We keep getting asked for somewhere to put the small boxes that don't have rack ears: modems, media converters, little switches, power adapters. I'd like us to make a shallow, ventilated 1U shelf for 19-inch racks that fixes to the two front posts only, because many of our customers' open frames have no rear posts. Boxes stand loose on it, up to 175 mm deep and 35 mm high, and mustn't slide off the front or back. Figure on 15 kg spread over the shelf. Someone will also shove it sideways at some point, say 250 N with the load on, and it mustn't stay bent.

It has to fit the standard rack: front 482.6 mm wide and at most 43.66 mm high, in a 44.45 mm unit. Post holes are 465.1 mm apart across and 31.75 mm apart vertically, the lower ones 6.35 mm above the unit's bottom line. The opening between posts is 450 mm. Customers use their own M6 screws, 12 mm washers and cage nuts. There will be gear directly above and below, so the loaded shelf has to stay inside its own unit. Keep it under 220 mm deep for the shallow wall cabinets, and under 1.5 kg so one person can hold it while undoing the screws.

It lives indoors, with no fans, so warm air has to get up through the floor. People will want places to tie cables. It must be earthed through the rack, and light grey to match the cabinets. We expect to sell about 4,000 a year. How it's made, and by whom, is up to you.

# The design

**What the front posts have to hold**

The load is 15 kg, or 147 N, centred 100 mm behind the front face if the shelf is 200 mm deep. That depth leaves room for a 175 mm box and stays below the 220 mm limit.

- Each side carries 73.6 N at 98.7 mm behind the post face: 7.26 N·m.
- Over the 31.75 mm screw pitch this is a couple of about 229 N. The top of each ear presses on the post. The bottom tries to come away, and the lower screw holds it.
- The 250 N shove adds about 125 N sideways to each side.

Two things decide the design: bending of the ears, and sag of a wide floor with almost no room beneath it.

**Getting from a wide floor to two narrow ears**

| Choice | Option | Result |
|---|---|---|
| Body | Tray with separate ears, riveted or welded on | Puts a joint where the couple is greatest, and adds two pieces |
| | **One folded sheet, ears included** | No joints; chosen |
| Floor | Flat, no lips | Sags about 21 mm if its sides are free to turn, and over 4 mm even if they are held rigid |
| | Lips folded down 13 mm | Stiff, but leaves under 30 mm of height for a 35 mm box |
| | **Lips folded up 13 mm** | Same stiffness, about 39 mm of height, and they stop boxes sliding off; chosen |
| Sheet | 1.0 mm | Ear stress of about 390 MPa, above yield |
| | **1.3 mm** | About 234 MPa, 1.1 kg; drawn, but the shove calls for 1.5 mm |
| | 2.0 mm | 1.7 kg, over the limit |

The flat-floor figure is 5WL³/384EI, with L = 442 mm and I = 200 × 1.3³/12 = 37 mm⁴. The two lips raise I to about 1,530 mm⁴, and this part of the sag falls to about 0.5 mm.

**The ear sets the steel**

Between the middle of the wall and the rim of a 12 mm washer there is a lever of 6.2 mm. If half the ear's height works, the stress is 229 × 6.2 / (21.5 × 1.3²/6) = 234 MPa. Plain DC01 can be counted on for only 140 MPa. I choose steel of S355 strength, ordered as cold-rolled HC380LA to EN 10268. All folds have a 2 mm inside radius, about 1.5 thicknesses, which suits this grade.

Behind each ear, the ear fold, the wall fold and the floor would meet in one corner. A relief 7 mm wide with a round top, reaching 5 mm up from the floor's underside, parts them. It leaves 35 mm of wall. The shove bends this neck: 125 N × 7 mm / (35 × 1.3²/6) = 89 MPa. It also acts 98.7 mm behind the posts, so it pulls one ear and pushes the other by 250 × 98.7 / 465 = 53 N, which adds 53 × 6.2 / (43 × 1.3²/6) = 27 MPa. With the screws central, all three add up to an average of about 350 MPa, below the 380 MPa yield. With the shelf pushed 2 mm over in its slots, one ear's lever grows to 8.2 mm and the sum to about 435 MPa, above yield. The sheet must go to 1.5 mm, which gives about 330 MPa. The edge of the relief sees more than this average, which is why it is wide and round.

**Walls that follow the moment**

The same 35 mm neck carries the vertical load at only 26 MPa: 73.6 N × 93.2 mm / (1.3 × 35²/6). Moment falls to nothing at the rear, so the walls keep full height for the first 50 mm and then slope down to 18 mm above the ears' lower edge. That is still 2 mm above the rear lip.

The walls are 442 mm apart outside, which leaves almost 4 mm on each side in the 450 mm opening, and about 2 mm where the folds curve out into the ears.

**Staying inside one unit**

The ears are 43 mm high. With 0.2 mm of tolerance and 80 µm of coat on each edge they reach about 43.4 mm.

With the screws central in their slots, the ears' lower edge sits 0.725 mm above the unit line. I set the floor's underside 3 mm higher again, so it has about 3.64 mm to sag after coating. I estimate the total sag at 1.5 mm, including the give of the ears and the floor between the lips. A floor flush with the ears would enter the next unit. One only 1 mm up would still enter it by about 0.7 mm at the worst case: slipped down onto the screws, with the floor 0.2 mm low and the slots 0.2 mm high in the ears.

In the blank, a higher floor brings the ears closer to the ends of the front lip. That lip is therefore 427 mm long, 7 mm shorter than the rear one.

The screw slots are 10.5 × 7 mm. Coated, they leave 0.84 mm of vertical play on M6 and about 2 mm each way across. The cross play takes up post spacing and the four folds between one ear and the other.

**Air, cables and earth**

Ten slots, 50 × 5 mm, stand in two rows of five at 70 mm pitch. They open about 2,450 mm². At 45° they take at most 14 mm out of the floor's 200 mm depth on any front-to-back line; slots running front to back would take 100 mm. They also take cable ties. A 4 mm hole near the rear of each wall holds the paint hook, and later a tie.

Powder insulates, so the backs of both ears stay bare and the screws clamp metal to the posts.

**Punching and folding at 4,000 a year**

The blank is about 517 × 230 mm. A blanking die that large is hard to justify for 4,000 pieces, and punched blanks let other depths share the tools.

| Piece | Material | Process | What it asks of the shape |
|---|---|---|---|
| Shelf | S355-strength steel, 1.3 mm, ordered as HC380LA | Turret punch, press brake, powder coat in RAL 7035 | Round and obround holes, all vents at one angle; one fold radius; holes clear of the brake die; gaps at the lip ends; open corners that drain |

The flat lies with the inside of the tray up, so the punching burr is underneath, away from the boxes.

Nothing is bought in. The screws, washers and cage nuts belong to the rack.

**From flat blank to rack**

1. Punch and deburr.
2. Fold the ears while the walls are still flat.
3. Fold the walls, which brings the ears into the front plane.
4. Fold the two lips.
5. Try the shelf on a rack gauge.
6. Wash, mask the ear backs, coat, cure and unmask.
7. In the rack: fit the cage nuts, offer up the shelf, start all four screws with the lower ones first, then tighten.

**Check against the brief**

| Target | Verdict |
|---|---|
| Front 482.6 mm wide, at most 43.66 mm high | Met: 482.6 mm nominal; about 43.4 mm high at most |
| M6 at 465.1 × 31.75 mm, front posts only | Met: slots at that pitch, with 0.84 mm of play in height and about 2 mm each way across |
| 450 mm opening | Met: about 442.2 mm coated over the walls, and about 446 mm at the ear folds; ±2 mm by ISO 2768-c still leaves 2 mm |
| Depth under 220 mm | Met: 200 mm |
| Boxes 175 mm deep, 35 mm high, kept from sliding off | Met: 193 mm of flat floor between the lip folds, about 39 mm of height; lips front and rear. Open: only 44.45 − 0.73 − 16 = 27.7 mm is free above the lips, so taller boxes must go on before the shelf or the gear above is fitted. Ask the buyer if that will do; if not, the front lip must drop from 13 to about 5 mm, and the floor be stiffened another way |
| Under 1.5 kg | Met: about 1.1 kg |
| 15 kg, spread | To be tested: the ear's average stress of 234 MPa, or 310 MPa with the shelf pushed over, is below yield, but local peaks are higher |
| 250 N sideways, no set | Missed on paper: 435 MPa with the shelf pushed over. Needs 1.5 mm sheet, then a test. Even with the screws central, I estimate an elastic peak near 550 MPa at the relief's edge, so a small spot yields, with a lasting shift of no more than about 0.02 mm |
| Loaded shelf stays in its unit | Met by estimate: it clears by 2.1 mm with the screws central. Slipped down 0.42 mm onto the screws, with the floor 0.2 mm low and the slots 0.2 mm high in the ears, it still clears by 3.64 − 0.42 − 0.2 − 0.2 − 1.5 = 1.3 mm. The load test has to confirm the 1.5 mm of sag |
| Air and cable ties | Openings provided; cooling to be tested with real boxes |
| Earth | Provided for on bare posts, the bond's resistance still to be measured; painted posts must be scraped bare behind one ear |
| Light grey | Met by RAL 7035; the cabinets' own shade is still to be asked |
| 4,000 a year | Suits punching and folding |

Trade-offs I accept:

- The rating is for a spread load. The full 15 kg on a small box in the middle could sag up to 2.4 mm, which at the worst case leaves only 0.4 mm above the unit below.
- The front lip hides the lowest 12 mm or so of a box's front.
- The bare ear backs can rust in a damp room and spoil the earth. If the buyer expects such rooms, the sheet must be zinc-coated.
- The 1.5 mm sheet needed for the shove brings the weight to about 1.3 kg; it also lessens the sag.

design.py (build123d, millimetres) builds the pieces and their assembly, and ends with product, the parts list, where each made piece names the folder of its shop programs. Its other words: bodies: what moves as one, the first standing still; order: each copy with the way it comes from, and how far; stands: false if it is held, hung or bolted down; mounted: what a wall, door or bench holds; carries: the load of its use; yearly: how many are made in a year; spec: the ratings, loads, sizes and flows of such a product; tools: tool points with their payload; tolerances: datums, sizes and fits that matter, by piece.

FILE: design.py
"""19-inch 1U cantilever rack shelf: one punched steel sheet with six folds."""
from build123d import *


# Sheet
GRADE = "HC380LA to EN 10268, cold rolled"  # as ordered, for the load on the ears
MATERIAL = "structural steel S355"
T = 1.3
BEND_R = 2  # inside every fold, 1.5 T for this grade
FOLD = BEND_R + T
CORNER_R = 2  # corners of the ears, the front lip and the wall ends

# Rack face: EIA-310, 1U, four M6 screws
PANEL_W = 482.6
HEIGHT = 43  # with its tolerance and the coat, within the 43.66 of a 1U panel
SCREW_PITCH_X, SCREW_PITCH_Z = 465.1, 31.75
EAR_SLOT_L, EAR_SLOT_W = 10.5, 7

# Tray, which passes the 450 opening between the posts
BODY_W, DEPTH = 442, 200
FLOOR_Z = 3  # room to sag, even with the shelf slipped down onto its screws
FRONT_LIP_L, REAR_LIP_L, LIP_H = 427, 434, 13  # the front one stays clear of the ears in the blank
TAPER_Y, WALL_END_Z = 50, 18  # where the walls begin to slope, and their top at the rear
HOOK_D, HOOK_Y, HOOK_Z = 4, 190, 11.5  # hole for a paint hook or a cable tie, clear of the brake's die

# Vents, centred on the floor
VENT_L, VENT_W, VENT_ANGLE = 50, 5, -45
VENT_PITCH, VENT_COLUMNS, VENT_ROWS = 70, 5, 2

# Bend reliefs
SLIT_W = 2  # beside each end of a lip
SLIT_DEPTH = 5  # of the rear slits, from the back
NOTCH_W, NOTCH_H = 7, 5  # parts an ear's fold from its wall's; wide and round to spread the stress

RATED_KG = 15  # static, spread evenly
SIDE_N = 250  # sideways, on top of the rated load
EARTH_FACES = "backs of both ears"  # left bare of powder, they bond the shelf to the posts


def folded_section(plane, *corners):
    """Section of folded sheet, from the corners of its outside face; the metal lies to the left."""
    with BuildSketch(plane) as section:
        with BuildLine():
            FilletPolyline(*corners, radius=FOLD)
            offset(amount=T, side=Side.LEFT)
        make_face()
    return section.sketch


def make_shelf():
    """The right half is built and mirrored. Origin: midway between the lower front edges of the ears."""
    front_x, rear_x, wall_x, ear_x = FRONT_LIP_L / 2, REAR_LIP_L / 2, BODY_W / 2, PANEL_W / 2
    lip_z, notch_y = FLOOR_Z + LIP_H, FOLD + NOTCH_W / 2
    underside = Plane.XY.offset(FLOOR_Z)
    with BuildPart() as shelf:
        # Floor with both lips; the front one is the shorter
        floor = folded_section(Plane.YZ, (0, lip_z), (0, FLOOR_Z), (DEPTH, FLOOR_Z), (DEPTH, lip_z))
        extrude(floor, rear_x, dir=(1, 0, 0))
        with BuildSketch(underside):
            with Locations((front_x, 0)):
                Rectangle(wall_x - front_x, notch_y, align=Align.MIN)
        extrude(amount=LIP_H, mode=Mode.SUBTRACT)
        front_top = shelf.edges().filter_by(Axis.Y).group_by(Axis.Z)[-1].group_by(Axis.Y)[0]
        fillet(front_top.sort_by(Axis.X)[-1], CORNER_R)

        # Wall, tapered toward the rear
        wall = folded_section(Plane.XZ.offset(-DEPTH), (rear_x, FLOOR_Z), (wall_x, FLOOR_Z), (wall_x, HEIGHT))
        extrude(wall, DEPTH - notch_y, dir=(0, -1, 0))
        with BuildSketch(Plane.YZ.offset(wall_x)):
            Polygon((TAPER_Y, HEIGHT), (DEPTH, WALL_END_Z), (DEPTH, HEIGHT), align=None)
            with Locations((HOOK_Y, HOOK_Z)):
                Circle(HOOK_D / 2)
        extrude(amount=-T, mode=Mode.SUBTRACT)
        wall_end = shelf.edges().filter_by(Axis.X).group_by(Axis.Y)[-1]
        fillet(wall_end.sort_by(Axis.Z)[-1], CORNER_R)

        # Ear with its two screw slots
        ear = folded_section(Plane.XY, (wall_x - T, notch_y), (wall_x - T, 0), (ear_x, 0))
        extrude(ear, HEIGHT, dir=(0, 0, 1))
        fillet(shelf.edges().filter_by(Axis.Y).group_by(Axis.X)[-1], CORNER_R)
        with BuildSketch(Plane.XZ):
            with Locations((SCREW_PITCH_X / 2, HEIGHT / 2)), GridLocations(0, SCREW_PITCH_Z, 1, 2):
                SlotOverall(EAR_SLOT_L, EAR_SLOT_W)
        extrude(amount=-T, mode=Mode.SUBTRACT)

        # Reliefs in the floor, then the front one on up the wall
        with BuildSketch(underside):
            with Locations((rear_x + SLIT_W / 2, DEPTH)):
                SlotOverall(2 * SLIT_DEPTH, SLIT_W, rotation=90)
            with Locations((wall_x, notch_y)):
                SlotCenterToCenter(2 * (wall_x - front_x - SLIT_W), NOTCH_W)
        extrude(amount=NOTCH_H - NOTCH_W / 2, mode=Mode.SUBTRACT)
        with BuildSketch(Plane.YZ.offset(wall_x)):
            with Locations((notch_y, 0)):
                SlotOverall(2 * (FLOOR_Z + NOTCH_H), NOTCH_W, rotation=90)
        extrude(amount=-FOLD, mode=Mode.SUBTRACT)

        mirror(about=Plane.YZ)

        # Vents
        with BuildSketch(underside):
            with Locations((0, DEPTH / 2)), GridLocations(VENT_PITCH, VENT_PITCH, VENT_COLUMNS, VENT_ROWS):
                SlotOverall(VENT_L, VENT_W, rotation=VENT_ANGLE)
        extrude(amount=T, mode=Mode.SUBTRACT)
    return shelf.part


if __name__ == "__main__":
    shelf = make_shelf()
    assembly = Compound(children=[
        Location((0, 0, 0)) * shelf,  # Shelf-1
    ])

product = {
    "name": "19-inch 1U cantilever rack shelf",
    "yearly": 4000,
    "pieces": {"Shelf": {"folder": "shelf", "material": MATERIAL,
                         "finish": "#d7d9d8 paint"}},  # powder coat, RAL 7035
    "bodies": {"shelf": ["Shelf-1"]},
    "order": [{"put": ["Shelf-1"]}],
    "stands": False,
    "mounted": ["Shelf-1"],
    "carries": [{"on": ["Shelf-1"], "newtons": round(RATED_KG * 9.81)},  # spread over the floor
                {"on": ["Shelf-1"], "newtons": SIDE_N, "way": [1, 0, 0]}],
    "tolerances": {"Shelf": {  # datums: back of the ears, their lower edges, outside of a wall
        "general": "ISO 2768-cL",  # holds the floor's step at the ears within 0.2
        "datums": [[SCREW_PITCH_X / 2, T, HEIGHT / 2], [SCREW_PITCH_X / 2, T / 2, 0],
                   [BODY_W / 2, TAPER_Y, HEIGHT / 2]],
        "features": [
            *[{"at": [side * SCREW_PITCH_X / 2, T / 2, HEIGHT], "place": 0.2} for side in (-1, 1)],  # ear tops
            *[{"at": [side * PANEL_W / 2, T / 2, HEIGHT / 2], "place": 0.5} for side in (-1, 1)],  # ear tips
            *[{"at": [side * SCREW_PITCH_X / 2, T / 2, (HEIGHT + up * SCREW_PITCH_Z + EAR_SLOT_W) / 2], "place": 0.2}
              for side in (-1, 1) for up in (-1, 1)],  # upper flanks of the screw slots
            *[{"at": [side * (SCREW_PITCH_X + EAR_SLOT_L) / 2, T / 2, (HEIGHT + up * SCREW_PITCH_Z) / 2], "position": 1}
              for side in (-1, 1) for up in (-1, 1)]]}},  # their outer ends
    "spec": {
        "size": [PANEL_W, DEPTH, HEIGHT],
        "grams": 1100,
        "rated_kg": RATED_KG,
        "mates": [["Shelf-1", "rack 19 1U"]],
        "swap": {"pull": [0, -1, 0], "grip": "Shelf-1", "tools": True},  # the rack's four screws are undone
    },
}
